**Vertical wall printer on its track**

**Who and why**
- Decorators and sign makers who put murals and adverts on finished indoor walls. Painting by hand takes days, and film peels.
- They want a machine that stands on its own floor track and prints straight onto plaster with UV ink.

**What it must do**
- Image from one set-up: at least 2.2 m wide and 1.6 m high, lower edge no more than 0.6 m above the floor. Wider with more track.
- Place dots at 1440 dpi, nozzles 3 mm from the wall.
- Follow walls up to 80 mm out of true.
- Carry our bought six-channel printhead (flange 57 x 85 mm, front 36 x 50 mm), which fires at up to 0.7 m/s.
- Carry 1.35 l of ink (1.5 kg) in five supplies.

**Where it works**
- Ceilings of 2.8 m; floors up to 15 mm out of level.
- Passes a doorway 0.9 m wide and 2.0 m high, parted if need be.
- Plaster dust and ink mist.
- 230 V, 350 W at most.

**Handling and safety**
- At most 140 kg with 3 m of track; no length of track over 15 kg.
- Stays standing when pushed with 150 N at 1.5 m height, from any side.
- An emergency stop at the operator's place cuts motion, head and lamps.
- No fingers in the drives near the floor.
- The print unit stays up when power fails.

**Making it**
- 200 a year.
- Works cost at most €9,000.
- We are a small machine builder: two fitters, 16 hours a machine, and €10,000 for all tooling.

**Design reasoning**

Axes: x along the wall, y toward it, z up from the floor.

## What the targets mean in newtons and microns

- 1440 dpi is one dot every 0.018 mm.
- I estimate 8.5 kg for print unit, carriage and ink. That weighs 83 N. Turning it round at 10 m/s² adds 85 N, and about 1.5 kg of hanging chain and looms another 30 N, so the vertical drive needs 198 N.
- The machine without track is about 80 kg. Starting it along the wall at 0.5 m/s² takes 40 N.
- A push of 150 N at 1.5 m is 225 N m.

## Three motions, and what they run on

| Motion | Chosen | Rejected |
|---|---|---|
| Along the wall | Steel rollers on a levelled two-rail track | Tyres on the floor: a 1 mm step within the 325 mm wheelbase moves a head 2.2 m up by 6.8 mm |
| Its drive | Friction of the rollers | Rack and pinion: more force than 40 N calls for, and 3 m of rack to buy and align on every track |
| Up and down | Toothed belt | Ball screw: with 10 mm lead it must turn at 4,200 rpm, and a 16 mm screw 2.1 m long whips near 450 rpm |
| Toward the wall | Tr8 x 2 screw | Belt: leaves the head free to drift without power; the screw locks itself |

The cost aim settles the friction drive. The machine keeps four rubber floor wheels, which hang free on the track.

## A track that carries easily and sets itself straight

Each section is 1,000 mm long and weighs about 11 kg. Two 30 x 30 bearers carry size 15 rails at 325 mm gauge. The fitters' hours decide the section: an extruded rib on each bearer gives the rail a straight edge to be pressed against, so nobody sets 1,200 rails a year with a gauge. The guide beam has the same rib. Both need their own die. Dowels line up the sections, and feet in the castors' forks level them.

The rollers at the wall have 15.1 mm grooves and guide. The front ones have 18 mm and take up gauge error. Flanges leading in at 45 degrees seat a machine set down 5 mm aside.

## Drives

**Travel.** The 1.2 N m stepper, 10:1 gearbox and 2:1 belt could give 24 N m / 35 mm = 686 N at the rollers before losses. Friction of 0.15 to 0.2 on 785 N passes only 118 to 157 N, so I rate it 130 N. One of 16 microsteps moves π x 70 / (20 x 200 x 16) = 0.0034 mm. The 20 mm axle sees 196 N x 110 mm = 21.6 N m at the front roller's keyway: 21,600 / 642 mm³ = 34 MPa, or about 70 with the keyway's notch, against some 250 MPa for C45 in rotating bending.

**Scan.** A 1.27 N m servo with a 3:1 gearbox turns a 20-tooth pulley of 15.9 mm radius: 3.81 / 0.0159 = 239 N, rated 225 N against 198 N. The belt is drawn to 500 N, so both runs pull 1,000 N on the gearbox shaft. That calls for the 70 mm gearbox, good for 1,050 N. The 5% left doesn't cover an error in setting the belt, so a lower tension must be worked out before release. A spring brake is to hold the head without power. At 0.8 m/s the head carries 2.7 J; each end buffer takes 7 J.

**Gap.** At 0.2 N m the screw gives 2π x 0.2 / 0.002 x 0.25 = 157 N, far above the slide's friction. Two miniature rails carry the head box through 100 mm.

## A mast that parts

A one-piece mast would not pass the doorway. The 30 x 90 columns come in lengths of 1,100 and 1,000 mm, the 40 x 60 guide beam in 1,085 and 1,090 mm. The upper scan rail bridges the beam's joint by 120 mm. A round dowel beside the rail and a diamond pin in front of it locate the two beams without fighting over the distance between their seats. Arms hold the beam at four heights, at most 1,000 mm apart.

## Keeping machine and track together

Loose on its rails, the machine tips about the front rail at 785 N x 0.14 m = 110 N m. A push at 1.5 m height acts 1.31 m above the rail, so 84 N is enough. Four steel hooks inside the base reach 6 mm into the bearers' slots. They touch nothing while printing and catch after 1.5 mm of lift, so the track's weight counts too. At 500 N a toe sees 500 x 4.1 / 27 mm³ = 76 MPa, against 235 for S235. They hang below the tyres and come off for running on the floor.

## Pieces, materials, processes

At 200 a year and €10,000 of tooling, most pieces come from sawn profile, laser-cut sheet or CNC work.

| Pieces | Material | Process, and what it asks |
|---|---|---|
| Bearers, beams | 6063-T6 | Own extrusions, sawn, drilled; one section throughout |
| Columns, ties, arms, post, cross members | 6063-T6 | Standard slot profile, sawn |
| Chassis, hooks, motor bracket, stops on the track | S235, 4 to 6 mm | Laser cut, folded where needed |
| Nut lug | S235, 12 mm | Laser cut; seat milled square, as the screw has no coupling |
| Cabinet, console, door, pulley guard | DC01, 1.5 mm | Laser cut, folded, powder coated |
| Head box, tank tray, belt guard, axle shields, cable lips, sensor brackets | 5052-H32, 2 to 3 mm | Laser cut, folded where needed, anodised |
| Carriage plate, clamps, scan stops, housings, idler guard | 6061-T6 | Milled |
| Axles, rollers | C45 | Axles ground; rollers turned, keyways broached |
| Wheel hubs | 6061-T6 | Turned, windows milled |
| Tyres | Natural rubber | Moulded; straight grooves leave a two-part mould |

Bought: rails and blocks, motors, belts, castors, feet, power supplies, panel computer, printhead with its boards, lamps, tanks and sensors.

## Power, ink and looms

Supplies, drives and controller sit on one plate in the cabinet between the columns. Two 16 mm looms reach the head through a drag chain of 55 mm radius. With the head drawn back the chain's ends are 126 mm apart, and its bend needs 110. Five 270 ml tanks ride on the print unit, the white one stirred. The nut lug reaches into the head box, which helps to keep ink mist off the screw.

## Building and servicing it

1. Build and join the track sections.
2. Bolt lower columns and beam to the chassis, and the cabinet to the columns; fit motors, axle shields and cable lips, then axles from below, belts and guard.
3. Fit electrics, door and console, then the upper mast and rails.
4. Slide the bench-built print unit onto the rail from above; fit upper stop, idler with its guard, and belt.
5. Set the machine on its track, bring the hooks up from below and screw them on from outside.

The scan belt is tightened from above and locked from the carriage's open side. The door opens on the electrics.

## Check against the brief

| Target | Verdict |
|---|---|
| 2.2 m wide | Met: 2,464 mm between buffers; each further section adds 1,000 mm |
| 1.6 m high, from 0.6 m | Met: 1,785 mm between sensors, about 1,735 after 25 mm to turn round at each end, from 480 mm up |
| 1440 dpi | Missed as drawn: steps are fine enough, but the encoder sits on the motor and cannot see a roller slip, ties bend between their feet, and bearers between ties 640 mm apart. Even clamped there and as one with the rail, they sag 196 N x 640³ / (192 x 1.2 x 10¹⁰ N mm²) = 0.022 mm, which is 0.15 mm, or eight dots, 2.2 m up. Closer ties or a measured correction must be designed, and an encoder that reads the track itself |
| 3 mm from the wall | To be tested: the frame round the nozzles stands 0.5 mm proud of them |
| 80 mm out of true | Met: 100 mm. The gap drive makes 20 mm/s, so a wall that leans 80 mm over the image's height slows the head to about 0.43 m/s |
| Printhead, 0.7 m/s | Met: 0.8 m/s; its front has 0.2 mm of play all round |
| 1.35 l of ink | Not shown: five tanks of 270 ml, but as drawn they hold that only brim-full, and must grow to leave room for air |
| 2.8 m ceiling | Met: about 2.54 m, head at the top and feet fully out |
| 15 mm floor | Met: feet extend 19 mm from the drawn height |
| Doorway | Met when parted: 761 mm wide on its wheels, lower half 1,315 high with its splice plates. Belt, chain, looms, the upper sensor's cable, the upper rail's two screws in the lower beam and the third arm's two in the upper beam must come off first, the belt only once the head rests on its lower buffer, as nothing else holds it up |
| Dust and mist | Not shown: the cabinet's fan and vents need filters, which aren't in the model yet; then to be tested |
| 350 W | Missed as the head speeds up: its drive may draw 5.5 A x 48 V = 264 W, and lamps, boards, computer, fan and stirrer 131 W more. The drive's limit must come down; travel runs only between strokes |
| 140 kg; 15 kg a length | Met by estimate: 112 and 11 kg |
| 150 N at 1.5 m | Along the track not shown: about 300 N, taking the joined track as rigid, but near its end 150 N puts about 120 N m on the first joint, which must be worked out. Across it 1,099 N x 0.253 m / 1.5 m = 185 N toward the operator, 210 N toward the wall, but only 156 N with the feet turned inward, too close on an estimated mass: the forks need a lock |
| Emergency stop | Planned: two relays, either of which cuts drives, head and lamps. The stop board is still drawn bare, and its circuit must be completed and proved |
| Fingers | Scan pulley met, with 7 mm belt slots 34 mm above the nip, where 20 will do. Travel belts met: the guard needs 25 mm slots above the axles and 19 mm high notches for the cables, and a finger fits through both, so shields hung from the deck close the slots and lips leave the notches 7.9 mm high, over 30 mm from any nip. **Missed at the rollers:** they have no guard, and a hand reaches them through the base's side windows. Each roller needs a shroud down to its rail, with gaps still to be worked out. **Missed at the floor wheels:** they turn with the axles, and their tyres pass 15 mm above the ties' ends, where a finger needs 25 mm. Each wheel needs a guard down to just above the ties, which comes off with the hooks |
| Print unit stays up | Not shown: the spring brake must hold 98 N x 15.9 mm / 3 = 0.52 N m with head and chain, and its torque isn't specified yet |
| €9,000 | Not costed. Friction drive, standard profiles and folded sheet serve it |
| €10,000 tooling | Not costed: two dies, a tyre mould and the jig for the track's gauge |
| 16 hours | To be tested |

Tipping sets the length of the ties. Ties of 440 mm carry more easily, but with the feet 155 mm from the track's middle 99 N tips the machine toward the operator. Turning their castors so that the feet point outward, and sliding the plates to the ties' ends, brings it to about 150 N, with nothing to spare. So the ties are 600 mm long, and the feet stand 270 mm from the middle. The feet swivel with the castors; turned fully inward they still leave 1,099 N x 0.213 m / 1.5 m = 156 N toward the operator. Where people pass, the track should also be fixed to the floor. Longer ties bend more under the rails, so the 1440 dpi test must be run on them.

The idler's belt entry, 2.4 m up, would draw a finger in. A milled block on the idler's bracket fills the belt's loop there, 1.5 mm clear of the idler's flanges and 1.4 mm clear of the belt's teeth.

The roller shrouds and wheel guards are not drawn yet: the model that follows has bare rollers and bare floor wheels, and both hold up its release.

design.py (build123d, millimetres) builds the pieces and their assembly, and ends with product, the parts list, where each made piece names the folder of its shop programs. Its other words: bodies: what moves as one, the first standing still; joins: how the copies of a body hold; joints: a tree, each at 0 in the pose drawn; after: joints that move first; holds_by: the pair that keeps a setting, or hand, or load; stops: copies that meet at the end of a range; loops: pins that close a linkage; couples: gears, screws, belts and cables; cables: drawn only; order: each copy with the way it comes from, and how far; show: about six seconds of the product at work; limp: a chain's hinge; yearly: how many are made in a year; spec: the ratings, loads, sizes and flows of such a product; drives: what moves each axis; tools: tool points with their payload; unit: two parts of one bought reducer or screw. Part 1 of 5:

FILE: design.py
"""Vertical wall printer on its track: travel along the wall (x), scan up the mast (z), gap to the wall (y)."""

import math
from collections import defaultdict
from contextlib import contextmanager

from build123d import *


RIGHT, LEFT, REAR, FRONT, UP, DOWN = (1, 0, 0), (-1, 0, 0), (0, 1, 0), (0, -1, 0), (0, 0, 1), (0, 0, -1)
PITCH = {3: 0.5, 4: 0.7, 5: 0.8, 6: 1, 8: 1.25, 10: 1.5}  # metric coarse threads
CLEAR = {3: 3.4, 4: 4.5, 5: 5.5, 6: 6.6, 8: 9, 10: 10.5}
CLINCH_HOLE = {3: 4.2, 4: 5.4, 6: 8.7}
STANDOFF_HOLE, EARTH_HOLE = {3: 4.2, 4: 7.1}, 4
EDGE_BREAK = 0.3  # on cut edges that a hand meets, where the piece is too large to tumble


def grid(across, along):
    return [(u, v) for u in across for v in along]


def both(size, middle=0):
    return (middle - size, middle + size)


# Slot profiles, series 30, slot 8
CELL, PROFILE_R, CORE = 30, 2, 6.8
LIP, SLOT_W, SLOT_ROOM, SLOT_SIDE, SLOT_DEEP, WEB = 2.2, 8.2, 16.5, 5.1, 9, 2
CORE_TAP, BEARER_TAP = 20, 7.5  # depth of the M8 threads in the cores, and of the M4 under the track rails

# Profile rails: width, height, waist, hole, counterbore, its depth; block: height, gap, width, length, steel length, holes, thread, depth
RAIL_15, BLOCK_15 = (15, 15, 11, 4.5, 7.5, 5.3), (28, 4.3, 34, 61.4, 39.4, 26, 26, 4, 5)
RAIL_12, BLOCK_12 = (12, 8, 10, 3.5, 6, 4.5), (13, 3, 27, 34.7, 21.7, 15, 20, 3, 3.5)
RAIL_PITCH = 60
RAIL_RIB = (2, 1.5)  # width and height of the extruded rib that a size 15 rail is pressed against

# Track
SECTION_L, SECTIONS, TRACK_X = 1000, 3, -2120
GAUGE, TRACK_Y, RAIL_TOP = 325, 247.5, 190
RAIL_YS = both(GAUGE / 2, TRACK_Y)
BEARER_TOP = RAIL_TOP - RAIL_15[1]
TIE_TOP = BEARER_TOP - CELL
TRACK_HOLES = [20 + RAIL_PITCH * k for k in range(17)]  # every second one has a screw
TIE_L, TIE_IN, FOOT_OUT = 600, 180, 270  # the feet stand far enough out for a push of 150 N at 1.5 m, whichever way the castors turn
CASTOR_PLATE, CASTOR_OFF, CASTOR_SCREWS = (92, 56, 10), 40, [(-15, -19), (15, 19)]
CASTOR_D, CASTOR_H, CASTOR_TRAIL, FOOT_D, FOOT_H = 75, 100, 30, 50, 84
CASTOR_ARM = (24, 40, 50)  # the fork's seat for the foot: length, and its top and underside below the plate
JOINER, SPLICE, SPLICE_HOLES = (180, 25, 5), (190, 30, 6), (-70, -20, 20, 70)
STOP_T, STOP_RISE, BUFFER = 6, 52, (15, 20, 4, 6)  # end stops; their buffer's diameter, height, thread and stud
DOWEL, DOWEL_PLAY = (8, 30), 0.05  # two line up each pair of track sections, and one with a diamond pin the beam's sections
DIAMOND_LAND, DIAMOND_W = 1.8, 6.4  # the diamond pin's two lands, and its width between the relieved sides: it takes up 0.1 in the seats' distance
DIAMOND_TIGHT = 0.02  # its shank is p6 in an H7 seat, so the lands stay as they are set
DOWEL_DEEP, END_TAP = DOWEL[1] / 2 + 1, 16  # the end stop's thread lies behind the dowel's seat
BRACKET_T = 4
BRACKETS = {"Tie bracket": (28, 28, grid([15], [0])), "Arm bracket": (58, 28, grid((20, 45), [0])), "Frame bracket": (58, 58, grid([45], both(15)))}  # leg, width, holes

# Base
DECK, BASE_W, BASE_D, BASE_H, BASE_Y, BASE_T = 280, 496, 520, 82, 225, 4
BASE_FRONT, BASE_REAR = both(BASE_D / 2, BASE_Y)
WINDOW, WINDOW_AT = (152, 52), (198, 234)
WHEELBASE, ROLLER_D, AXLE_D = 325, 70, 20
AXLE_Z, AXLE_XS = RAIL_TOP + ROLLER_D / 2, both(WHEELBASE / 2)
WHEEL_D, WHEEL_W, WHEEL_OUT, RIM_D, SPOKES, TREAD_BLOCKS = 130, 60, 325, 110, 7, 24
DISH_D, DISH, HUB_FACE, HUB_BACK, BOSS_D = 100, 8, 6, 32, 36  # depths from the wheel's outer face
SPOKE_GAP = ((27, 4.5), (38, 9.5))  # radius to, and radius of, each end of a window between the spokes
RIM_IN, HUB_CAP = (1, 2), (34, 6, 15, 1.5, 25)  # the rim behind the tyre's two faces; the cap's diameter, height, flat, edge and crown radius
AXLE_L, AXLE_TAP, HUB_PLAY = 2 * (WHEEL_OUT - HUB_FACE), 16, 0.02
KEY_W, KEY_L, KEY_SEAT, KEY_TOP = 6, 20, 3.5, 12.8  # DIN 6885 A 6 x 6
BEARING = (20, 42, 12)  # 6004
HOUSING, HOUSING_SCREWS, HOUSING_BORE = (76, 52, 16), grid(both(29), both(14)), 32
ROLLER_FLANGE, ROLLER_LEAD, ROLLER_W, ROLLER_HUB, ROLLER_SCREW, ROLLER_KEY = 84, 5, 32, (42, 30), 23, 18  # the flanges lead in at 45 degrees
ROLLER_GROOVES = {"Track roller": RAIL_15[0] + 3, "Guide roller": RAIL_15[0] + 0.1}  # the rail at the wall guides, and the other takes up the gauge's error
SHIM = (AXLE_D + 0.06, 28, 1)  # DIN 988, picked so that each wheel has 0.2 of end play
SPACER, SPACER_L = (21, 25), WHEEL_OUT - HUB_BACK - BASE_D / 2 + BASE_T - SHIM[2] - 0.2
BELT_W, BELT_PITCH, BELT_BACK, BELT_LAND, BELT_TOOTH = 15, 5, 1.2, 0.57, 1.9  # HTD 5M
PULLEY_HUB = (10, 20)  # the hub's ends, from the middle of the teeth
PULLEY_BORES = {14: (26, 5, 9, 4, 4), 16: (28, 5, 10, 4, 4), 20: (36, KEY_W, 12.5, 6, 5)}  # hub, key width and top, set screw
MOTOR_TEETH, LINK_TEETH, DRIVE_TEETH, TRAVEL_MOTOR_L, SCAN_MOTOR_L = 20, 30, 40, 160, 230
LINK_BELT_Y, DRIVE_BELT_Y, DRIVE_CENTRES = 180, 222, 124
TRAVEL_MOTOR = (AXLE_XS[0] + DRIVE_CENTRES, 240, AXLE_Z)
MOTOR_BRACKET_SCREWS = grid(both(32), (18, 48))
TRAVEL_GEARBOX, SCAN_GEARBOX = 60, 70  # the bearings of the larger carry both runs of the scan belt
GEARBOX_SCREWS = {60: grid(both(18.4), both(18.4)), 70: grid(both(21.9), both(21.9))}  # 60 and 70 mm planetary gearboxes: M5 on a 52 and a 62 circle
GEARBOX_PILOT, GEARBOX_SHAFT, GEARBOX_SHAFT_L = {60: 40, 70: 52}, {60: 14, 70: 16}, 40
SOCKET_OUT, SOCKET_IN, SOCKETS, ANGLED_PLUG = 42, 12, both(11), (17, 32)  # M12 sockets, from a motor's axis and its rear; where the cable leaves a plug
KEY_YS = [BASE_Y - 305, RAIL_YS[0] + ROLLER_KEY, LINK_BELT_Y - 9, DRIVE_BELT_Y - 9, RAIL_YS[1] - ROLLER_KEY, BASE_Y + 305]
DECK_GROMMET, GROMMET_D = (100, 60), 35
GUARD, GUARD_RISE, GUARD_SCREW = (60, 40, 64), 2, 40
GUARD_SLOT, GUARD_SLOT_X = (7, 24), 15.3  # ISO 13857: a slot under 8 wide, 20 before the nip
BELT_GUARD, BELT_GUARD_SCREWS = (408, 113, 91), grid(both(214), both(35))
BELT_GUARD_Y = TRAVEL_MOTOR[1] - 2 - BELT_GUARD[1] / 2
BELT_GUARD_WALLS = both(BELT_GUARD[1] / 2 - 1, BELT_GUARD_Y)
CABLE_WAY, CABLE_WAY_Z = (10, 134), 255  # notches in its walls
GUARD_LIPS = {"Axle shield": (34, 39.5, 12), "Cable lip": (128, 11.1, 56)}  # width, drop and screws; they close the slots above the axles, and leave the notches 7.9 high
LIP_PLACES = {"Axle shield": grid(AXLE_XS, (-1, 1)), "Cable lip": grid([sum(CABLE_WAY) / 2], (-1, 1))}  # x, and the front or rear wall
LIP_FOOT, LIP_SCREW, LIP_PLAY = 12, 8, 0.3
CHASSIS_EARTH = (60, 40)
HOOK_T, HOOK_W, HOOK_HEEL, HOOK_TIP_R = 6, 18, 10, 1.5  # four hold-down hooks inside the side walls tie the machine to its track
HOOK_GAP, HOOK_REACH, HOOK_PLAY = 3, 6, 1.5  # each runs clear beside a bearer, and its toe clear in the bearer's rear slot
HOOK_YS, HOOK_Z = [y + CELL / 2 for y in RAIL_YS], BEARER_TOP - CELL / 2
HOOK_SCREWS = grid([HOOK_GAP + HOOK_W / 2], (50, 74))  # from the middle of the slot's mouth

# Mast
MAST_W, LOWER_L, UPPER_L = 480, 1100, 1000
COLUMN_XS, COLUMN_D, BAY = both((MAST_W - CELL) / 2), 3 * CELL, MAST_W - 2 * CELL
COLUMN_SLOTS = (15, 45, 75)
JOINT_Z, MAST_TOP = DECK + LOWER_L, DECK + LOWER_L + UPPER_L
BEAM_X, BEAM_Y, BEAM_W, BEAM_D, BEAM_WALL, BEAM_TOP = 50, 412, 40, 60, 6, 2455
BEAM_REAR, BEAM_JOINT, BEAM_PORTS = BEAM_Y + BEAM_D, JOINT_Z - CELL / 2, both(21)
SCAN_Y, SCAN_FOOT, SCAN_HEAD = 450, 355, 2445
SCAN_JOINT = BEAM_JOINT - 2 * RAIL_PITCH  # the upper rail bridges the beam's joint
SCAN_HOLES = [375 + RAIL_PITCH * k for k in range(35)]
BEAM_PLATE, BEAM_PLATE_SCREWS, BEAM_PLATE_SUNK = (72, 100, 12), grid((-12, 24), both(35)), ((-22, 0), (18, 0))
BEAM_PLATE_Y = BEAM_REAR - BEAM_PLATE[0] / 2
ARM_X = BEAM_X + BEAM_W + BEAM_PLATE[2] + CELL
ARM_ZS = (497, 1065, BEAM_JOINT, MAST_TOP - CELL / 2)
POST_X, POST_Y, POST_L = ARM_X + 1.5 * CELL, 410, 800
BELT_X, BELT_Y, DRIVE_Z, IDLER_Z = 54, 499, 236, 2416
IDLER_BRACKET, IDLER_ARM, IDLER_FOOT, IDLER_SCREWS = (64, 56, 48), 8, 15, grid([27], both(16))
IDLER_HALF = 13
IDLER_GUARD, IDLER_GUARD_R, IDLER_GUARD_SCREWS = (24, 12, 24), 19.5, grid(both(7), [-23])  # 1.5 clear of the idler's flanges
LOWER_STOP, LOWER_STOP_Y, LOWER_STOP_SCREWS = (45, 55, 30), 402, grid((22, 46), [-22])
SCAN_BUFFER, BUFFER_X, BUFFER_YS = (25, 20, 6, 10), 18, (416, 485)  # each takes 7 J, and the carriage has 2.7 J at full speed
HOME_Z, LIMIT_Z, HOME_WAY, SENSOR_GROMMET = 395, 2300, (140, 437), 12
CLIP_BASE, CLIP_HOOK, CLIP_MOUTH, CLIP_RISE = (16, 1.5), (3, 5.4, 8), 2.4, 3.5  # side and thickness; bore, outside and length of its hook
BEAM_CLIPS, DECK_CLIP = grid([81], range(470, LIMIT_Z, 350)), (106, 370)  # they keep the sensors' cable off the scan belt and the rear rail
SCAN_BRACKET, SCAN_BRACKET_END, SCAN_BRACKET_SCREWS = (40, 30, 3), 10, grid([24], both(9))  # its free end and its screws count from the sensor's axis
UPPER_STOP, UPPER_STOP_FOOT, UPPER_STOP_SCREWS = (62, 28, 26), (34, 10), grid([59], both(8))

# Cabinet
SHEET, CABINET_D, DOOR_D = 1.5, 115, 20
DOOR_Z, DOOR_H, DOOR_W, CONSOLE_Z, WASHER_T = 297, 701, 412, 1000, 1.6
FLOOR_Z = DOOR_Z - WASHER_T
SLANT_Z, SLANT_L, SLANT_ANGLE = 1035, 238, 16
CABINET_TOP = SLANT_Z + SLANT_L * math.cos(math.radians(SLANT_ANGLE)) + 2 * SHEET * (1 - math.sin(math.radians(SLANT_ANGLE)))
SIDE_SCREWS, CHEEK_SCREWS = grid([45], (315, 650, 960)), grid((45, 75), [1025])
PIVOT, PIVOT_D, LATCH, DOOR_SWING = (-198, 10), 6, (178, 672), 102
SCREEN, SCREEN_AT, SCREEN_BODY, SCREEN_SCREWS = (344, 214, 6), (14, 120), (310, 184, 30), grid(both(163), both(80))
GLASS, LATCH_SIZE, LATCH_DROP, INLET_PLUG = (294, 166), (28, 92), 24, -13.5
BUTTON_X, KEY_X, USB_X, STRIP_Z, USB_SCREWS = -176, -87, 92, 1018, both(15)
BACKPLATE, BACKPLATE_Z, BACKPLATE_SCREWS = (350, 570, 3), 695, grid(both(163), both(273))
INLET_AT, FAN_AT, GLANDS, STOP_WAY = (-150, 350), (10, 352), grid((20, 57), [1030]), (185, 1020)
EARTHS, TOOTHED_WASHER, SPRING_WASHER, RING_T = grid(range(-112, -51, 20), [350]) + [(-20, 995)], (4.3, 8, 0.5), (4.1, 7.6, 0.9), 0.8  # a stud for each lead, the carriage's by the looms' glands
STOP_AT, STOP_BOX, STOP_BASE, STOP_WALL = (284, 141, 1130), (68, 53), 27, 2.5  # beside the right column, facing the operator
STOP_SCREWS, STOP_BRACKET_H, STOP_BRACKET_SCREWS = grid(both(20), both(27)), 72, grid(COLUMN_SLOTS[2:], both(25))
FAN_SCREWS, INLET_SCREWS, VENTS = grid(both(35.75), both(35.75)), grid(both(20), [0]), grid(range(-170, -60, 12), (1080, 1170))
SUPPLIES = {  # place on the backplate, size, screws and their thread
    "Supply 48 V": ((-50, -205), (215, 115, 30), grid(both(75), both(25)), 4),
    "Supply 24 V": ((-85, -85), (159, 97, 30), grid(both(58.5), both(38.5)), 3),
    "Supply 12 V": ((85, -85), (99, 82, 30), grid(both(37), both(31)), 3),
}
UNITS = {
    "Servo drive": ((85, 40), (150, 97, 35), grid(both(70), [0]), 4),
    "Stepper drive": ((-95, 40), (118, 76, 34), grid(both(54), [0]), 4),
    "Terminal strip": ((120, -215), (76, 22, 18), grid(both(32), [0]), 3),
}
DOOR_EARTH_X, CONSOLE_EARTH_X = -146, -20
CONTROLLER, CONTROLLER_AT = (160, 110), (75, 190)
STOP_BOARD, STOP_BOARD_AT = (150, 120), (-90, 185)
BOARD_T, BOARD_IN = 1.6, 4

# Carriage and print unit; heights count from the nozzles' middle
HEAD_Z = 1300
CARRIAGE_T, CARRIAGE_YS, CARRIAGE_H, SCAN_BLOCKS = 8, (365, 530), 132, both(40)
CARRIAGE_X = BEAM_X - BLOCK_15[0] - CARRIAGE_T
CARRIAGE_EARTH = (372, -22)  # a bare M4 thread for the earth lead
GAP_BLOCKS, GAP_RAIL_ZS, GAP_RAIL_YS = (385, 485), both(48), (312.5, 557.5)
GAP_HOLES = [322.5 + 25 * k for k in range(10)]
SLIDE_T, SLIDE_YS, SLIDE_H = 6, (305, 565), 120
BOX_RIGHT = CARRIAGE_X - BLOCK_12[0] - SLIDE_T
BOX_W, BOX_H, BOX_T, BOX_YS, COVER_T, END_T = 125, 140, 3, (362, 703), 2, 8
BOX_X, BOX_MID = BOX_RIGHT - BOX_W / 2, sum(BOX_YS) / 2
BOX_SIDES = (BOX_RIGHT - BOX_W + COVER_T, BOX_RIGHT - BOX_T)  # inside
FACE_Y, MOTOR_Y = BOX_YS[1] - END_T / 2, BOX_YS[0] + END_T / 2
FACE_SIDE_ZS, FACE_TOP_XS, MOTOR_SIDE_ZS = (-55, -19, 19, 55), both(48, BOX_X), (-26, 8)
SLIDE_SCREWS = [(395, -33), (550, -28), (550, 28), (475, 28)]
CLAMP, CLAMP_ZS, CLAMP_SCREWS, CAP_SCREWS, CAP_T, TENSION_OFF = (38, 26, 14.8), both(20), both(8), both(13.5), 9, 6.5
TENSION_W, TENSION_SLOTS, TAKE_UP, LOCK_Z = 56, both(23), 15, 18.5  # drawn with the belt tight: 6 mm of the slots are used and 9 left
BELT_GROOVE = (BELT_W + 0.5, 1.6)  # it squeezes the belt's back by a tenth
TOOTH_GAP, TOOTH_GAPS = (19, 3.2, 3.8), [BELT_PITCH * k for k in range(-2, 3)]  # length, width, depth
LEAD_X, LEAD_Z, LEAD_L, LUG_Y, LUG_T, LUG_H, LUG_R, LUG_SCREWS = -95, -21, 200, 476, 12, 24, 1, both(6)
NEMA_SCREWS, NUT_SCREWS = grid(both(15.5), both(15.5)), grid(both(8), [0])  # size 17 stepper: 31 square, pilot 22
GAP_HOME_RISE, HOME_BRACKET_Y = 42, 595
TRAY_T, TRAY_Z, TRAY_YS, TRAY_SCREWS = 2, 20, (226, 452), grid((384, 435), [30])
COVER_NOSE, COVER_STEP, COVER_SCREWS = 255, 52, grid((275, 350, 430), [30])
TANK, TANK_X, TANK_YS, NECK_AT, NECK_TILT = (72, 43, 100), -87.5, [251 + 44 * k for k in range(5)], (-22, 91), 30
NOZZLE, NOSE, FRAME, HEAD_SCREWS, INLETS = (33, 42), (36, 50), (46, 60, 3.5), [(-20, 36), (20, 36), (0, -36)], [8 * k - 20 for k in range(6)]
NOSE_L, NOZZLE_T, HEAD_BACK, PORT_X, OUTLET_Z = 10.5, 0.5, 28, 15, 10  # the nozzles lie 0.5 behind the frame that guards them
CONTACT_AT, CONTACT_SCREWS = (44, 38), both(15)
CATCH_Y, CATCH_SCREWS = 688, both(8)
STORAGE_CAP, STORAGE_AT, SEAL, SEAL_FLOOR = (BOX_W, 90, 26), (140, 200), (31, 40, 6.5), 9  # it lies on the deck behind the cabinet while the machine prints
DRAIN_Y, DRAIN_Z, DRAIN_L, PORT_TAP, FRAME_SEAT = -15, -16, 32, (5, 8), FRAME[2] + 0.3
CONTACT_GROOVE, MAGNET, CAP_LATCH_SCREWS = (12, 3), (6, 3), grid([-14], both(11))
LAMP, LAMP_Y, LAMP_SCREWS = (80, 100, 42), 650, both(25)
SENSOR_OFF, SENSOR_Y, SENSOR_RISE, POINTER_RISE, SENSOR_SCREWS = 54.5, 640, 20, 48, grid([-4], (13, 26))
SENSOR_BACK, SADDLE_AT = 17, (510, 10)
HEAD_BOARD, HEAD_BOARD_AT, IO_BOARD, IO_BOARD_AT = (84, 120), (-58, 525), (96, 90), (BOX_X, 568)
IO_EDGE = IO_BOARD[1] / 2 - 7
IO_PLUGS = {
    "24V in": (30, -IO_EDGE), "print controller": (39, 6), "gap motor": (-1, -IO_EDGE), "gap home": (14, -IO_EDGE), "cap contact": (32, IO_EDGE),
    "upper lamp": (-30, IO_EDGE), "lower lamp": (-30, -IO_EDGE), "stirrer": (-17, IO_EDGE), "pointer": (-5, IO_EDGE),
    "upper wall sensor": (9, IO_EDGE), "lower wall sensor": (-17, -IO_EDGE),
}
LEAD_OUT = ((-114, 560), (-114, 500))  # grommets in the box's top and bottom
CHAIN_W, CHAIN_H, CHAIN_WALL, CHAIN_CHEEK, CHAIN_PITCH, CHAIN_PIN = 44, 24, 2.5, 3.5, 30, 6
CHAIN_R, CHAIN_TURN = 55, (-2, 31)  # its smallest radius, and the degrees that a link turns
RUN_LINKS, FREE_LINKS, BEND_LINKS = 30, 41, 6  # those that never reach the bend, the others, and those in the bend
CHAIN_X, CHAIN_Y, CHAIN_END_Y = -35, 131, 307  # with the head drawn back its ends are 126 apart, and the bend needs 110
HANGER, HANGER_T, HANGER_HOLES, EAR_SCREWS, EAR_DROP = (68, 54, 58), 2.5, grid(both(10), [-44]), both(27), 49

TRAVEL = (TRACK_X + BUFFER[1] + BASE_W / 2, TRACK_X + SECTIONS * SECTION_L - BUFFER[1] - BASE_W / 2)
SCAN, GAP = (-860, 1040), 50
LOWER_STOP_Z = HEAD_Z + SCAN[0] - CARRIAGE_H / 2 - SCAN_BUFFER[1]
UPPER_STOP_Z = HEAD_Z + SCAN[1] + CARRIAGE_H / 2 + SCAN_BUFFER[1] + UPPER_STOP[1] / 2
HOME_L, HOME_GAP = 70, 1  # M8 inductive sensors, set by their nuts to 1 mm from steel
SCAN_HOME_X, SCAN_HOME_Y = BEAM_X - BLOCK_15[0] / 2, SCAN_Y - BLOCK_15[2] / 2 - HOME_GAP  # the scan sensors face the guide blocks' sides, well clear of rail and beam
GAP_HOME = (BOX_SIDES[1] - GAP_HOME_RISE, LUG_Y + LUG_T / 2 + GAP + HOME_GAP, LEAD_Z)  # it sees the nut lug 1.5 mm before the head is fully drawn back from the wall
PLUG_AT = (-1700, 690, 18.5)
SHOW = [(0, 0, 0), (-480, 30, 0), (720, 30, 0), (720, -45, -120), (-690, -45, -120), (0, 0, -900)]  # scan, gap and travel


# ---------------------------------------------------------------- features

def facing(at, z=UP, x=None):
    """A place whose z points one way and whose x another."""
    return Plane(origin=tuple(at), z_dir=z, x_dir=x or (RIGHT if abs(tuple(z)[0]) < 0.9 else REAR)).location


def block(xs, ys, zs, mode=Mode.ADD):
    with Locations((min(xs), min(ys), min(zs))):
        Box(*(abs(b - a) for a, b in (xs, ys, zs)), align=Align.MIN, mode=mode)


def disc(d, z0, z1, at=(0, 0), mode=Mode.ADD):
    with Locations((*at, (z0 + z1) / 2)):
        Cylinder(d / 2, abs(z1 - z0), mode=mode)


def drill(d, spots, depth, out=UP):
    """Holes into the face that looks toward out."""
    with Locations(*[facing(p, out) for p in spots]):
        Cylinder(d / 2, depth, align=(Align.CENTER, Align.CENTER, Align.MAX), mode=Mode.SUBTRACT)


def tap_blind(d, spots, depth, out=UP, deep=None):
    """Blind threads, with the tap drill three pitches deeper and its point."""
    core, deep = round(d - PITCH[d] + 0.01, 1), deep or depth + 3 * PITCH[d]
    drill(d, spots, depth, out)
    drill(core, spots, deep, out)
    with Locations(*[facing(Vector(p) - Vector(out) * deep, tuple(-Vector(out))) for p in spots]):
        Cone(core / 2, 0, 0.3 * core, align=(Align.CENTER, Align.CENTER, Align.MIN), mode=Mode.SUBTRACT)


def ream_blind(d, spots, depth, out=UP):
    """Reamed holes, with the drill before the reamer half a millimetre deeper."""
    drill(d, spots, depth, out)
    drill(round(d - 0.2, 1), spots, depth + 0.5, out)


def at_z(spots, z, off=(0, 0)):
    return [(u + off[0], v + off[1], z) for u, v in spots]


def at_y(spots, y, off=(0, 0)):
    return [(u + off[0], y, v + off[1]) for u, v in spots]


def at_x(spots, x, off=(0, 0)):
    return [(x, u + off[0], v + off[1]) for u, v in spots]


def outline(points, r=0):
    with BuildSketch() as shape:
        Polygon(*points, align=None)
        if r:
            fillet(shape.vertices(), r)
    return shape.sketch


def panel(plane, t, us, vs, r=0):
    """A rectangle of sheet on a plane, its two far corners rounded."""
    with BuildSketch() as shape:
        with Locations((sum(us) / 2, sum(vs) / 2)):
            Rectangle(us[1] - us[0], vs[1] - vs[0])
        if r:
            fillet(shape.vertices().group_by(Axis.Y)[-1], r)
    extrude(plane * shape.sketch, t, dir=plane.z_dir)


def fold(plane, t, p, q, angle=90):
    """Bends the sheet, which lies left of p to q, at an inside radius of t. Gives the flange's plane: its origin in the middle of the bend's far edge, y outward."""
    p, q, up = plane.from_local_coords(p), plane.from_local_coords(q), plane.z_dir
    along = (q - p).normalized()
    axis = Axis(p + up * (2 * t if angle > 0 else -t), -along if angle > 0 else along)
    revolve(Face(Wire.make_polygon([p, q, q + up * t, p + up * t])), axis, abs(angle))
    return Plane(Vertex(*(p + q) / 2).rotate(axis, abs(angle)).center(), x_dir=-along, z_dir=up.rotate(Axis((0, 0, 0), axis.direction), abs(angle)))


def flange(plane, t, p, q, length, angle=90, wider=0, r=0):
    far = fold(plane, t, p, q, angle)
    panel(far, t, both(math.dist(p, q) / 2 + wider), (0, length), r)
    return far


def sides(w, h):
    """The four edges of a rectangle, anticlockwise from the one at -y."""
    corners = [(-w / 2, -h / 2), (w / 2, -h / 2), (w / 2, h / 2), (-w / 2, h / 2)]
    return list(zip(corners, corners[1:] + corners[:1]))


def turned(points):
    """Revolves (radius, z) points about z."""
    revolve(Plane.XZ * outline(points), Axis.Z)


def keyway(zs, width=KEY_W, top=KEY_TOP):
    block((0, top), both(width / 2), zs, Mode.SUBTRACT)


def board_holes(size):
    """In the corners; the stop board has three more between its terminals."""
    xs, ys = both(size[0] / 2 - BOARD_IN), both(size[1] / 2 - BOARD_IN)
    return grid(xs, ys) + (grid([0], ys) + [(xs[1], 0)] if size == STOP_BOARD else [])


def slot_profile(cells, closed_top=False):
    """The section, cells along x: a core in each cell, a slot in each free side, a void between cells."""
    h, xs = CELL / 2, [CELL * (k - (cells - 1) / 2) for k in range(cells)]
    half = [(SLOT_W / 2, h + 1), (SLOT_W / 2, h - LIP), (SLOT_ROOM / 2, h - LIP), (SLOT_ROOM / 2, h - SLOT_SIDE), (SLOT_ROOM / 2 + SLOT_SIDE - SLOT_DEEP, h - SLOT_DEEP)]
    neck = h - SLOT_ROOM / 2 - WEB
    quarter = [(SLOT_DEEP, 4.85), (neck, 9.1), (neck, h - LIP)]
    side = [(x, -y) for x, y in quarter[::-1]] + quarter
    with BuildSketch() as section:
        RectangleRounded(cells * CELL, CELL, PROFILE_R)
        with Locations(*[Location((x, 0), a) for x in xs for a in ((180,) if closed_top else (0, 180))], Location((xs[0], 0), 90), Location((xs[-1], 0), -90)):
            Polygon(*half[::-1], *[(-x, y) for x, y in half], align=None, mode=Mode.SUBTRACT)
        with Locations(*[(x, 0) for x in xs]):
            Circle(CORE / 2, mode=Mode.SUBTRACT)
        for x in xs[1:]:
            with Locations((x - h, 0)):
                Polygon(*side, *[(-u, -v) for u, v in side], align=None, mode=Mode.SUBTRACT)
    return section.sketch


def bearer_section():
    with BuildSketch() as section:
        add(slot_profile(1, closed_top=True))
        with Locations((RAIL_15[0] / 2, CELL / 2)):
            Rectangle(*RAIL_RIB, align=Align.MIN)
    return section.sketch


def beam_section():
    with BuildSketch() as section:
        RectangleRounded(BEAM_W, BEAM_D, 1)
        with Locations((-BEAM_W / 2, SCAN_Y + RAIL_15[0] / 2 - BEAM_Y - BEAM_D / 2)):
            Rectangle(*RAIL_RIB[::-1], align=(Align.MAX, Align.MIN))
        RectangleRounded(BEAM_W - 2 * BEAM_WALL, BEAM_D - 2 * BEAM_WALL, 1, mode=Mode.SUBTRACT)
        with Locations(*[(0, y) for y in BEAM_PORTS]):  # screw ports
            Circle(6.8)
            Circle(CORE / 2, mode=Mode.SUBTRACT)
    return section.sketch


# ---------------------------------------------------------------- track

def make_bearer():
    with BuildPart() as bearer:
        extrude(bearer_section(), SECTION_L)
        tap_blind(4, at_y(grid([0], TRACK_HOLES[::2]), CELL / 2), BEARER_TAP, REAR)
        for z, out, seat in ((0, DOWN, DOWEL[0] + DOWEL_PLAY), (SECTION_L, UP, DOWEL[0])):  # H7
            drill(8, [(0, 0, z)], DOWEL_DEEP + END_TAP, out)
            ream_blind(seat, [(0, 0, z)], DOWEL_DEEP, out)
    return bearer.part


def make_tie():
    with BuildPart() as tie:
        extrude(slot_profile(2), TIE_L)
        drill(CLEAR[6], [(0, CELL / 2, TIE_L / 2)], 4, REAR)
    return tie.part


def make_castor_plate():
    length, width, t = CASTOR_PLATE
    with BuildPart() as plate:
        with BuildSketch():
            with Locations((length / 2 - CELL, 0)):
                RectangleRounded(length, width, 5)
        extrude(amount=t)
        drill(10, [(CASTOR_OFF, 0, t)], t)
        drill(CLEAR[6], at_z(CASTOR_SCREWS, t), t)
    return plate.part


def strap(size, r):
    with BuildPart() as bar:
        with BuildSketch():
            RectangleRounded(size[0], size[1], r)
            with Locations(*[(x, 0) for x in SPLICE_HOLES]):
                Circle(CLEAR[6] / 2, mode=Mode.SUBTRACT)
        extrude(amount=size[2])
    return bar.part


def make_joining_bar():
    return strap(JOINER, 1.5)


def make_end_stop():
    with BuildPart() as stop:
        with BuildSketch():
            with Locations((0, STOP_RISE / 2)):
                RectangleRounded(CELL, STOP_RISE + CELL, 4)
        extrude(amount=STOP_T)
        drill(CLEAR[8], [(0, 0, STOP_T)], STOP_T)
        drill(BUFFER[2], [(0, STOP_RISE, STOP_T)], STOP_T)
    return stop.part


# ---------------------------------------------------------------- base

def make_chassis():
    """A pan, its origin under the middle of the deck."""
    t, off, wall = BASE_T, (0, -BASE_Y), (0, BASE_T - DECK)
    w, d = BASE_W - 4 * t, BASE_D - 4 * t
    with BuildPart() as pan:
        panel(Plane.XY, t, both(w / 2), both(d / 2))
        for k, edge in enumerate(sides(w, d)):
            flange(Plane.XY, t, *edge, BASE_H - 2 * t, -90, wider=t - 0.4 if k % 2 else 2 * t)
        for x in (-BASE_W / 2, BASE_W / 2 - t):
            with BuildSketch(Plane.YZ.offset(x)):
                with Locations((WINDOW_AT[0] - BASE_Y, WINDOW_AT[1] + wall[1])):
                    RectangleRounded(*WINDOW, 4)
            extrude(amount=t, mode=Mode.SUBTRACT)
            for y in HOOK_YS:  # for the hold-down hooks
                drill(CLEAR[6], at_x(HOOK_SCREWS, x, (y - BASE_Y, HOOK_Z + wall[1])), t, LEFT)
        for y in (t - BASE_D / 2, BASE_D / 2):  # the axles go in from below
            with BuildSketch(Plane.XZ.offset(-y)):
                with Locations(*[(x, AXLE_Z + wall[1] - 20) for x in AXLE_XS]):
                    SlotCenterToCenter(40, 30, rotation=90)
                with Locations(*at_z(HOUSING_SCREWS, 0, (AXLE_XS[1], AXLE_Z + wall[1]))):  # the right axle shifts to tighten the link belt
                    SlotCenterToCenter(3, CLEAR[5])
            extrude(amount=t, mode=Mode.SUBTRACT)
            drill(CLEAR[5], at_y(HOUSING_SCREWS, y, (AXLE_XS[0], AXLE_Z + wall[1])), t, REAR)
        drive = (BELT_X, DRIVE_Z + wall[1])
        drill(GEARBOX_PILOT[SCAN_GEARBOX] + 0.3, at_y([drive], BASE_D / 2), t, REAR)
        drill(CLEAR[5], at_y(GEARBOX_SCREWS[SCAN_GEARBOX], BASE_D / 2, drive), t, REAR)
        drill(4, at_y(grid(both(GUARD_SCREW), [0]), BASE_D / 2, drive), t, REAR)
        drill(CLEAR[8], at_z(deck_bolts(), t, off), t)
        drill(4, at_z(BELT_GUARD_SCREWS, t, (0, BELT_GUARD_Y - BASE_Y)), t)
        drill(4, at_z([p for piece in GUARD_LIPS for p in lip_screws(piece)], t, off), t)
        drill(EARTH_HOLE, at_z([CHASSIS_EARTH], t, off), t)
        drill(GROMMET_D, at_z([DECK_GROMMET], t, off), t)
        drill(SENSOR_GROMMET, at_z([HOME_WAY], t, off), t)
        with BuildSketch():  # slots that tighten the drive belt
            with Locations(*at_z(MOTOR_BRACKET_SCREWS, 0, (TRAVEL_MOTOR[0], TRAVEL_MOTOR[1] - BASE_Y))):
                SlotCenterToCenter(5, CLEAR[6])
        extrude(amount=t, mode=Mode.SUBTRACT)
    return pan.part


def deck_bolts():
    return grid(COLUMN_XS, COLUMN_SLOTS) + [(BEAM_X + BEAM_W / 2, BEAM_Y + BEAM_D / 2 + y) for y in BEAM_PORTS] + grid([POST_X], both(CELL / 2, POST_Y))


def make_hold_down_hook():
    """Its origin is the middle of the slot's mouth, and y points up. The toe catches under the slot's upper lip when a roller lifts."""
    toe, back, knee, top = SLOT_W / 2 - HOOK_PLAY, HOOK_GAP + HOOK_W, DECK - BASE_H - HOOK_Z, HOOK_SCREWS[-1][1] + HOOK_W / 2
    with BuildPart() as hook:
        with BuildSketch() as shape:
            Polygon((-HOOK_REACH, -toe), (HOOK_GAP + HOOK_HEEL, -toe), (back, knee), (back, top), (HOOK_GAP, top), (HOOK_GAP, toe), (-HOOK_REACH, toe), align=None)
            fillet(shape.vertices().filter_by(lambda v: v.X > 0), HOOK_T / 2)
            fillet(shape.vertices().group_by(Axis.X)[0], HOOK_TIP_R)
        extrude(amount=HOOK_T)
        drill(6, at_z(HOOK_SCREWS, HOOK_T), HOOK_T)
    return hook.part


def make_motor_bracket():
    """The motor's face is z = 0 and its shaft the z axis; the foot lies under the deck."""
    t, rise = BASE_T, DECK - BASE_T - AXLE_Z
    with BuildPart() as bracket:
        panel(Plane.XY, t, both(44), (-30, rise - 2 * t))
        flange(Plane.XY, t, (44, rise - 2 * t), (-44, rise - 2 * t), 56, -90, r=5)
        drill(GEARBOX_PILOT[TRAVEL_GEARBOX] + 0.3, [(0, 0, t)], t)
        drill(CLEAR[5], at_z(GEARBOX_SCREWS[TRAVEL_GEARBOX], t), t)
        drill(CLINCH_HOLE[6], [(x, rise, -y) for x, y in MOTOR_BRACKET_SCREWS], t, REAR)
    return bracket.part


def make_pulley_guard():
    """A box round the scan motor's pulley, z = 0 on the chassis. Two slots in its top pass the belt."""
    (w, deep, h), t = GUARD, SHEET
    with BuildPart() as guard:
        back, half = Plane((0, GUARD_RISE, deep - t), x_dir=RIGHT, z_dir=UP), h / 2 - 2 * t
        bottom, right, top, left = sides(w - 4 * t, h - 4 * t)
        panel(back, t, both(w / 2 - 2 * t), both(half))
        for edge in (left, right):
            leg = flange(back, t, *edge, deep - 4 * t, -90)
            flange(leg, t, (half, deep - 4 * t), (-half, deep - 4 * t), 16, r=3)
        for edge in (bottom, top):
            flange(back, t, *edge, deep - 2 * t - 0.5, -90, wider=t - 0.3)
        for x in both(GUARD_SLOT_X):
            block(both(GUARD_SLOT[0] / 2, x), (h / 2 + GUARD_RISE - t, h), (0, GUARD_SLOT[1]), Mode.SUBTRACT)
        drill(CLEAR[4], at_z(grid(both(GUARD_SCREW), [0]), t), t)
    return guard.part


def make_belt_guard():
    """A trough round the travel belts, z = 0 its underside. Its walls are open for the axles, the cables and the motor bracket."""
    t, (w, d, h) = TRAY_T, BELT_GUARD
    low = DECK - BASE_T - h
    with BuildPart() as guard:
        front, right, rear, left = sides(w - 4 * t, d - 4 * t)
        panel(Plane.XY, t, both(w / 2 - 2 * t), both(d / 2 - 2 * t))
        for edge in (left, right):
            end = flange(Plane.XY, t, *edge, h - 4 * t)
            flange(end, t, (d / 2 - 2 * t, h - 4 * t), (2 * t - d / 2, h - 4 * t), 16, -90, r=3)
        for edge in (front, rear):
            flange(Plane.XY, t, *edge, h - 2 * t - 1, wider=t - 0.3)
        with BuildSketch(Plane.XZ):
            with Locations(*[(x, AXLE_Z - low + 30) for x in AXLE_XS]):
                SlotCenterToCenter(60, AXLE_D + 5, rotation=90)
        extrude(amount=d, both=True, mode=Mode.SUBTRACT)
        block(CABLE_WAY, both(d), (CABLE_WAY_Z - low, h), Mode.SUBTRACT)
        block((TRAVEL_MOTOR[0] - 48.5, CABLE_WAY[0]), (d / 2 - t, d), (AXLE_Z - 31 - low, h), Mode.SUBTRACT)
        drill(CLEAR[4], at_z(BELT_GUARD_SCREWS, h), t)
    return guard.part


def lip_edge(side):
    """Just outside the belt guard's front (-1) or rear (1) wall."""
    return BELT_GUARD_Y + side * (BELT_GUARD[1] / 2 + LIP_PLAY)


def lip_screws(piece):
    return [(x + u, lip_edge(side) + side * LIP_SCREW) for x, side in LIP_PLACES[piece] for u in both(GUARD_LIPS[piece][2])]


def deck_lip(piece):
    """It hangs from the deck: its foot lies under z = 0 and points to y, and its back is y = 0."""
    t, (w, drop, screw) = TRAY_T, GUARD_LIPS[piece]
    with BuildPart() as lip:
        foot = Plane.XY.offset(-t)
        panel(foot, t, both(w / 2), (2 * t, LIP_FOOT))
        flange(foot, t, (-w / 2, 2 * t), (w / 2, 2 * t), drop - 2 * t, -90)
        drill(CLEAR[4], at_z(grid(both(screw), [LIP_SCREW]), 0), t)
    return lip.part


def make_axle_shield():
    return deck_lip("Axle shield")


def make_cable_lip():
    return deck_lip("Cable lip")


def make_axle():
    with BuildPart() as axle:
        Cylinder(AXLE_D / 2, AXLE_L)
        chamfer(axle.edges().filter_by(GeomType.CIRCLE), 0.5)
        with BuildSketch(Plane((AXLE_D / 2, 0, 0), x_dir=UP, z_dir=RIGHT)):
            with Locations(*[(y - BASE_Y, 0) for y in KEY_YS]):
                SlotOverall(KEY_L, KEY_W)
        extrude(amount=-KEY_SEAT, mode=Mode.SUBTRACT)
        for out in (UP, DOWN):
            tap_blind(8, [Vector(out) * AXLE_L / 2], AXLE_TAP, out)
    return axle.part


def make_bearing_housing():
    w, h, t = HOUSING
    with BuildPart() as housing:
        with BuildSketch():
            RectangleRounded(w, h, 6)
        extrude(amount=-t)
        drill(BEARING[1], [(0, 0, 0)], BEARING[2])  # seat of a 6004 bearing, H7
        chamfer(housing.edges().filter_by(GeomType.CIRCLE).group_by(Axis.Z)[-1].sort_by(SortBy.RADIUS)[-1], 0.4)
        drill(HOUSING_BORE, [(0, 0, 0)], t)
        drill(5, at_z(HOUSING_SCREWS, 0), t)
    return housing.part


def make_roller(name):
    bore, tread, rim, hub, g, w, end = (AXLE_D + HUB_PLAY) / 2, ROLLER_D / 2, ROLLER_FLANGE / 2, ROLLER_HUB[0] / 2, ROLLER_GROOVES[name] / 2, ROLLER_W / 2, ROLLER_HUB[1]
    flank = [(tread, g), (rim - ROLLER_LEAD, g), (rim, g + ROLLER_LEAD), (rim, w - 0.5), (rim - 0.5, w)]
    with BuildPart() as roller:
        turned([(bore, 0.5 - w), (bore + 0.5, -w), *[(r, -z) for r, z in flank[::-1]], *flank, (hub, w), (hub, end - 1), (hub - 1, end), (bore + 0.5, end), (bore, end - 0.5)])
        keyway((-w, end))
        drill(6, [(hub, 0, ROLLER_SCREW)], hub - bore, RIGHT)
    return roller.part


def spoke_window():
    (a, small), (b, large) = SPOKE_GAP
    lean = math.asin((large - small) / (b - a))
    s, c = math.sin(lean), math.cos(lean)
    with BuildSketch() as window:
        with BuildLine():
            ThreePointArc((a - small * s, small * c), (a - small, 0), (a - small * s, -small * c))
            Line((a - small * s, -small * c), (b - large * s, -large * c))
            ThreePointArc((b - large * s, -large * c), (b + large, 0), (b - large * s, large * c))
            Line((b - large * s, large * c), (a - small * s, small * c))
        make_face()
    return window.sketch


def make_wheel_hub():
    """z = 0 is the tyre's outer face."""
    bore, rim, dish, boss = (AXLE_D + HUB_PLAY) / 2, RIM_D / 2, DISH_D / 2, BOSS_D / 2
    front, back = -RIM_IN[0], RIM_IN[1] - WHEEL_W
    with BuildPart() as hub:
        turned([(bore, -HUB_BACK), (dish, -HUB_BACK), (dish, back), (rim, back), (rim, front - 1), (rim - 1, front), (dish, front), (dish, -DISH),
                (boss, -DISH), (boss, -HUB_FACE), (bore + 0.4, -HUB_FACE), (bore, -HUB_FACE - 0.4)])
        with BuildSketch():
            with PolarLocations(0, SPOKES):
                add(spoke_window())
        extrude(amount=-WHEEL_W, mode=Mode.SUBTRACT)
        keyway((-WHEEL_W, 0))
    return hub.part


def make_tyre():
    inside, r = RIM_D / 2 + 0.05, WHEEL_D / 2
    with BuildPart() as tyre:
        turned([(inside, 0), (inside, -WHEEL_W), (r - 3, -WHEEL_W), (r, 3 - WHEEL_W), (r, -3), (r - 3, 0)])
        for z, way, start in ((0, -1, 0), (-WHEEL_W, 1, 180 / TREAD_BLOCKS)):  # staggered grooves from each side, straight so that they leave the mould
            with BuildSketch(Plane.XY.offset(z)):
                with PolarLocations(r, TREAD_BLOCKS, start):
                    Polygon((-2.5, -1.5), (1, -2.5), (1, 2.5), (-2.5, 1.5), align=None)
            extrude(amount=way * (WHEEL_W / 2 - 3), mode=Mode.SUBTRACT)
    return tyre.part


def make_hub_cap():
    d, high, flat, edge, crown = HUB_CAP
    with BuildPart() as cap:
        with BuildSketch(Plane.XZ):
            with BuildLine():
                Polyline((flat / 2, high), (CLEAR[8] / 2, high), (CLEAR[8] / 2, 0), (d / 2, 0), (d / 2, edge))
                RadiusArc((d / 2, edge), (flat / 2, high), -crown)
            make_face()
        revolve(axis=Axis.Z)
    return cap.part


def make_wheel_spacer():
    with BuildPart() as spacer:
        disc(SPACER[1], 0, SPACER_L)
        disc(SPACER[0], 0, SPACER_L, mode=Mode.SUBTRACT)
    return spacer.part


# ---------------------------------------------------------------- mast

def cores(cells):
    return [(CELL * (k - (cells - 1) / 2), 0, 0) for k in range(cells)]


def profile(cells, length, tapped=False):
    with BuildPart() as bar:
        extrude(slot_profile(cells), length)
        if tapped:
            drill(8, cores(cells), CORE_TAP, DOWN)
    return bar.part


def make_lower_column():
    return profile(3, LOWER_L, tapped=True)


def make_upper_column():
    return profile(3, UPPER_L)


def make_cross_member():
    return profile(2, BAY)


def make_upper_arm():
    return profile(2, BEAM_REAR - COLUMN_D)


def make_lower_arm():
    return profile(2, BEAM_REAR - CABINET_D, tapped=True)


def make_post():
    return profile(2, POST_L, tapped=True)


def make_splice_plate():
    return strap(SPLICE, 4)


def beam_threads(z0, z1):
    """The threads of all that is screwed to the guide beam between two heights."""
    off = Vector(BEAM_X + BEAM_W / 2, BEAM_Y + BEAM_D / 2, z0)
    threads = [
        (4, LEFT, at_x(grid([SCAN_Y], SCAN_HOLES), BEAM_X)),
        (4, FRONT, [p for z in (HOME_Z, LIMIT_Z) for p in at_y(SCAN_BRACKET_SCREWS, BEAM_Y, (SCAN_HOME_X, z))]),
        (5, LEFT, at_x(LOWER_STOP_SCREWS, BEAM_X, (LOWER_STOP_Y, LOWER_STOP_Z))),
        (5, RIGHT, [p for z in ARM_ZS for p in at_x(BEAM_PLATE_SCREWS, BEAM_X + BEAM_W, (BEAM_PLATE_Y, z))]),
        (5, REAR, at_y(IDLER_SCREWS, BEAM_REAR, (BELT_X, IDLER_Z)) + at_y(UPPER_STOP_SCREWS, BEAM_REAR, (0, UPPER_STOP_Z))),
    ]
    return [(d, out, here) for d, out, spots in threads if (here := [Vector(p) - off for p in spots if z0 < p[2] < z1])]


def beam(z0, z1):
    with BuildPart() as tube:
        extrude(beam_section(), z1 - z0)
        for d, out, spots in beam_threads(z0, z1):
            drill(d, spots, BEAM_WALL + 1, out)
        if z0 == DECK:
            drill(8, [(0, y, 0) for y in BEAM_PORTS], CORE_TAP, DOWN)
            ream_blind(DOWEL[0], [(0, y, z1 - z0) for y in BEAM_PORTS], DOWEL_DEEP)  # H7
        else:
            ream_blind(DOWEL[0] + DOWEL_PLAY, [(0, y, 0) for y in BEAM_PORTS], DOWEL_DEEP, DOWN)
    return tube.part


def make_lower_beam():
    return beam(DECK, BEAM_JOINT)


def make_upper_beam():
    return beam(BEAM_JOINT, BEAM_TOP)

def make_scan_sensor_bracket():
    """z = 0 lies on the beam's front face, and z is the sensor's axis."""
    w, h, t = SCAN_BRACKET
    with BuildPart() as bracket:
        with BuildSketch():
            with Locations((w / 2 - SCAN_BRACKET_END, 0)):
                RectangleRounded(w, h, 3)
        extrude(amount=t)
        drill(8.3, [(0, 0, t)], t)
        drill(CLEAR[4], at_z(SCAN_BRACKET_SCREWS, t), t)
    return bracket.part


def make_beam_plate():
    """z = 0 lies on the beam, z = -12 on the arm."""
    w, h, t = BEAM_PLATE
    with BuildPart() as plate:
        with BuildSketch():
            RectangleRounded(w, h, 3)
        extrude(amount=-t)
        drill(CLEAR[5], at_z(BEAM_PLATE_SCREWS, 0), t)
        drill(CLEAR[6], at_z(BEAM_PLATE_SUNK, 0), t)
        drill(11, at_z(BEAM_PLATE_SUNK, 0), 6.5)
    return plate.part


def make_idler_bracket():
    """z = 0 lies on the beam's rear face, and the idler turns about z."""
    w, h, deep = IDLER_BRACKET
    right = BEAM_X + BEAM_W - BELT_X
    with BuildPart() as bracket:
        with BuildSketch():
            with Locations((right - w / 2, 0)):
                RectangleRounded(w, h, 3)
        extrude(amount=-deep)
        block((right - w, right - IDLER_FOOT), both(h / 2), (0, IDLER_ARM - deep), Mode.SUBTRACT)
        drill(CLEAR[5], at_z(IDLER_SCREWS, 0), deep)
        drill(8, [(0, 0, 0)], deep)
        drill(CLEAR[4], at_z(IDLER_GUARD_SCREWS, 0), deep)
    return bracket.part


def make_idler_guard():
    """It fills the belt's loop up to the idler. z = 0 lies on the bracket's arm, and the idler turns about z."""
    w, h, deep = IDLER_GUARD
    with BuildPart() as guard:
        with BuildSketch():
            with Locations((0, (h - IDLER_BRACKET[1]) / 2)):
                Rectangle(w, h)
            Circle(IDLER_GUARD_R, mode=Mode.SUBTRACT)
        extrude(amount=deep)
        tap_blind(4, at_z(IDLER_GUARD_SCREWS, 0), 9, DOWN)
    return guard.part


def make_lower_stop():
    """Its origin is its top front corner on the beam's left face."""
    w, d, h = LOWER_STOP
    with BuildPart() as stop:
        with BuildSketch():
            with Locations((-w / 2, d / 2)):
                RectangleRounded(w, d, 3)
        extrude(amount=-h)
        tap_blind(SCAN_BUFFER[2], [(BUFFER_X - BEAM_X, BUFFER_YS[0] - LOWER_STOP_Y, 0)], SCAN_BUFFER[3] + 1)
        drill(CLEAR[5], at_x(LOWER_STOP_SCREWS, -w), w, LEFT)
    return stop.part


def make_upper_stop():
    """z = 0 faces the wall; x = 0 is the buffer's axis, and x points left. Its foot is thin, to pass the idler."""
    (w, h, t), (foot_w, foot_t) = UPPER_STOP, UPPER_STOP_FOOT
    left = (w - foot_w) / 2
    with BuildPart() as stop:
        with BuildSketch():
            with Locations((left - w / 2, 0)):
                RectangleRounded(w, h, 2)
        extrude(amount=-t)
        block((left - w, -left), both(h / 2), (0, foot_t - t), Mode.SUBTRACT)
        drill(CLEAR[5], [(BUFFER_X - x, z, foot_t - t) for x, z in UPPER_STOP_SCREWS], foot_t)
        tap_blind(SCAN_BUFFER[2], [(0, -h / 2, BUFFER_YS[1] - BEAM_REAR - t)], SCAN_BUFFER[3] + 1, FRONT)
    return stop.part


def make_stop_bracket():
    """The stop box stands on z = 0, and the leg lies on the right column."""
    t, half, column = BASE_T, STOP_BRACKET_H / 2, MAST_W / 2 - STOP_AT[0]
    holes = [(column + t, z, STOP_AT[1] - y) for y, z in STOP_BRACKET_SCREWS]
    with BuildPart() as bracket:
        seat = Plane.XY.offset(-t)
        panel(Plane(seat.origin, x_dir=FRONT, z_dir=UP), t, both(half), (column + 2 * t, STOP_BOX[0] / 2), 5)
        flange(seat, t, (column + 2 * t, half), (column + 2 * t, -half), holes[0][2] + 12 - t, r=5)
        drill(4, at_z(STOP_SCREWS, 0), t)
        drill(CLEAR[6], holes, t, RIGHT)
    return bracket.part


def make_chain_hanger():
    """Its top face is z = 0, the face that carries the chain y = 0."""
    (w, reach, drop), t = HANGER, HANGER_T
    with BuildPart() as hanger:
        top = Plane.XY.offset(-t)
        panel(top, t, both(w / 2), (-reach, -2 * t))
        flange(top, t, (w / 2, -2 * t), (-w / 2, -2 * t), drop - 2 * t, -90, r=3)
        drill(CLEAR[6], at_z(HANGER_HOLES, 0), t)
        drill(CLEAR[5], at_y(grid(EAR_SCREWS, [-EAR_DROP]), 0), t, REAR)
    return hanger.part


# ---------------------------------------------------------------- cabinet

BACK = facing((0, CABINET_D, DECK), FRONT)
SLANT = facing((0, 2 * SHEET * (1 - math.cos(math.radians(SLANT_ANGLE))), SLANT_Z), (0, -math.cos(math.radians(SLANT_ANGLE)), math.sin(math.radians(SLANT_ANGLE))))


def make_cabinet_body():
    """Back and sides."""
    t, half, low, off = SHEET, BAY / 2 - 2 * SHEET, CONSOLE_Z - DECK - 0.5, (0, -DECK)
    side = CABINET_D - DOOR_D - 4 * t - 0.1
    with BuildPart() as body:
        panel(Plane.XY, t, both(half), (0, CABINET_TOP - DECK - t - 0.3))
        flange(Plane.XY, t, (-half, low), (-half, 0), side - 1)
        right = flange(Plane.XY, t, (half, 0), (half, low), side)
        flange(right, t, (low / 2 - (DOOR_Z - DECK), side), (-low / 2, side), 13, r=2)  # the door shuts on this lip, and the latch reaches behind it
        for s in (1, -1):
            drill(CLEAR[6], [(s * BAY / 2, z - DECK, CABINET_D - y) for y, z in SIDE_SCREWS], t, (s, 0, 0))
        drill(STANDOFF_HOLE[4], at_z(BACKPLATE_SCREWS, t, (0, BACKPLATE_Z - DECK)), t)
        drill(CLEAR[8], at_z(grid(both(CELL / 2, ARM_X), ARM_ZS[:2]), t, off), t)
        drill(CLEAR[4], at_z(FAN_SCREWS, t, (FAN_AT[0], FAN_AT[1] - DECK)), t)
        drill(CLEAR[3], at_z(INLET_SCREWS, t, (INLET_AT[0], INLET_AT[1] - DECK)), t)
        drill(EARTH_HOLE, at_z(EARTHS, t, off), t)
        drill(12.4, at_z([STOP_WAY], t, off), t)
        drill(25.4, at_z(GLANDS, t, off), t)
        with BuildSketch():
            with Locations((INLET_AT[0], INLET_AT[1] - DECK)):
                RectangleRounded(28, 48, 1)  # IEC C14 inlet with switch and fuse
            with Locations(*at_z(VENTS, 0, off)):
                SlotOverall(60, 5, rotation=90)
            for x in range(-32, 33, 8):
                with Locations((FAN_AT[0] + x, FAN_AT[1] - DECK)):
                    SlotOverall(round(2 * math.sqrt(38**2 - x**2)), 5, rotation=90)
        extrude(amount=t, mode=Mode.SUBTRACT)
    return body.part


def make_cabinet_floor():
    """z = 0 is its underside, y = 0 the cabinet's front."""
    t, half, rear = SHEET, BAY / 2 - 3 * SHEET, CABINET_D - 3 * SHEET - 0.5
    with BuildPart() as floor:
        panel(Plane.XY, t, both(half), (2 * t, rear))
        flange(Plane.XY, t, (-half, 2 * t), (half, 2 * t), FLOOR_Z - DECK - 2 * t, -90)
        flange(Plane.XY, t, (half, rear), (-half, rear), FLOOR_Z - DECK - 2 * t, -90)
        y, z = SIDE_SCREWS[0]
        for s in (1, -1):
            flange(Plane.XY, t, (s * half, y - s * 15), (s * half, y + s * 15), 28, r=3)
            for end in both(15 + t / 2, y):  # bend reliefs
                block((s * half, s * (half - t)), both(t / 2, end), (0, t), Mode.SUBTRACT)
            drill(CLEAR[6], [(s * (half + 2 * t), y, z - FLOOR_Z + t)], t, (s, 0, 0))
        drill(GROMMET_D, at_z([DECK_GROMMET], t), t)
        drill(PIVOT_D + 0.3, at_z([PIVOT], t), t)
    return floor.part


def make_console():
    """z = 0 is the outside of the slanted panel, y = 0 its lower edge."""
    t, half, tilt = SHEET, BAY / 2 - 2 * SHEET, math.radians(SLANT_ANGLE)
    own = lambda *p: (SLANT.inverse() * Location(p)).position
    way = lambda d: own(*d) - own(0, 0, 0)
    strip_h = SLANT_Z - 2 * t * math.sin(tilt) - CONSOLE_Z - 2 * t
    with BuildPart() as console:
        face = Plane.XY.offset(-t)
        panel(face, t, both(half), (0, SLANT_L))
        strip = flange(face, t, (-half, 0), (half, 0), strip_h, -SLANT_ANGLE)
        flange(strip, t, (half, strip_h), (-half, strip_h), DOOR_D - 2 * t, -90)
        flange(face, t, (half, SLANT_L), (-half, SLANT_L), CABINET_D - SLANT_L * math.sin(tilt) - 2 * t, SLANT_ANGLE - 90)
        for s in (1, -1):
            cheek = fold(face, t, (s * half, SLANT_L / 2 - s * (SLANT_L / 2 - 3)), (s * half, SLANT_L / 2 + s * (SLANT_L / 2 - 3)), -90)
            low, high = ((SLANT * Location((0, v, -2 * t))).position for v in (3, SLANT_L - 3))
            rim = [(low.Y, low.Z), (low.Y, CONSOLE_Z + 3), (CABINET_D, CONSOLE_Z + 3), (CABINET_D, high.Z), (high.Y, high.Z)]
            extrude(Face(Wire.make_polygon([own(s * (BAY / 2 - t), y, z) for y, z in rim])), t, dir=cheek.z_dir)
            drill(CLEAR[6], [own(*p) for p in at_x(CHEEK_SCREWS, s * BAY / 2)], t, (s, 0, 0))
        with BuildSketch():
            with Locations(SCREEN_AT):
                RectangleRounded(SCREEN_BODY[0] + 1, SCREEN_BODY[1] + 1, 3)
        extrude(amount=-t, mode=Mode.SUBTRACT)
        drill(CLEAR[3], at_z(SCREEN_SCREWS, 0, SCREEN_AT), t)
        front = tuple(way(FRONT))
        drill(16.3, [own(x, 0, STRIP_Z) for x in (BUTTON_X, KEY_X, USB_X)], t, front)
        drill(CLEAR[3], [own(USB_X + x, 0, STRIP_Z) for x in USB_SCREWS], t, front)
        drill(PIVOT_D + 0.3, [own(*PIVOT, CONSOLE_Z)], t, tuple(way(DOWN)))
        drill(EARTH_HOLE, [own(CONSOLE_EARTH_X, PIVOT[1], CONSOLE_Z)], t, tuple(way(DOWN)))
    return console.part


def make_door():
    """z = 0 is its front, the origin in the middle."""
    t, mid = SHEET, DOOR_Z + DOOR_H / 2
    with BuildPart() as door:
        face = Plane.XY.offset(-t)
        panel(face, t, both(DOOR_W / 2 - 2 * t), both(DOOR_H / 2 - 2 * t))
        for k, edge in enumerate(sides(DOOR_W - 4 * t, DOOR_H - 4 * t)):
            flange(face, t, *edge, DOOR_D - 2 * t, -90, wider=0 if k % 2 else t - 0.3)
        drill(19.3, [(LATCH[0], LATCH[1] - mid, 0)], t)
        for s in (1, -1):  # pivots
            drill(PIVOT_D, [(PIVOT[0], s * DOOR_H / 2, -PIVOT[1])], t, (0, s, 0))
        drill(EARTH_HOLE, [(DOOR_EARTH_X, -DOOR_H / 2, -PIVOT[1])], t, FRONT)  # earth stud
    return door.part
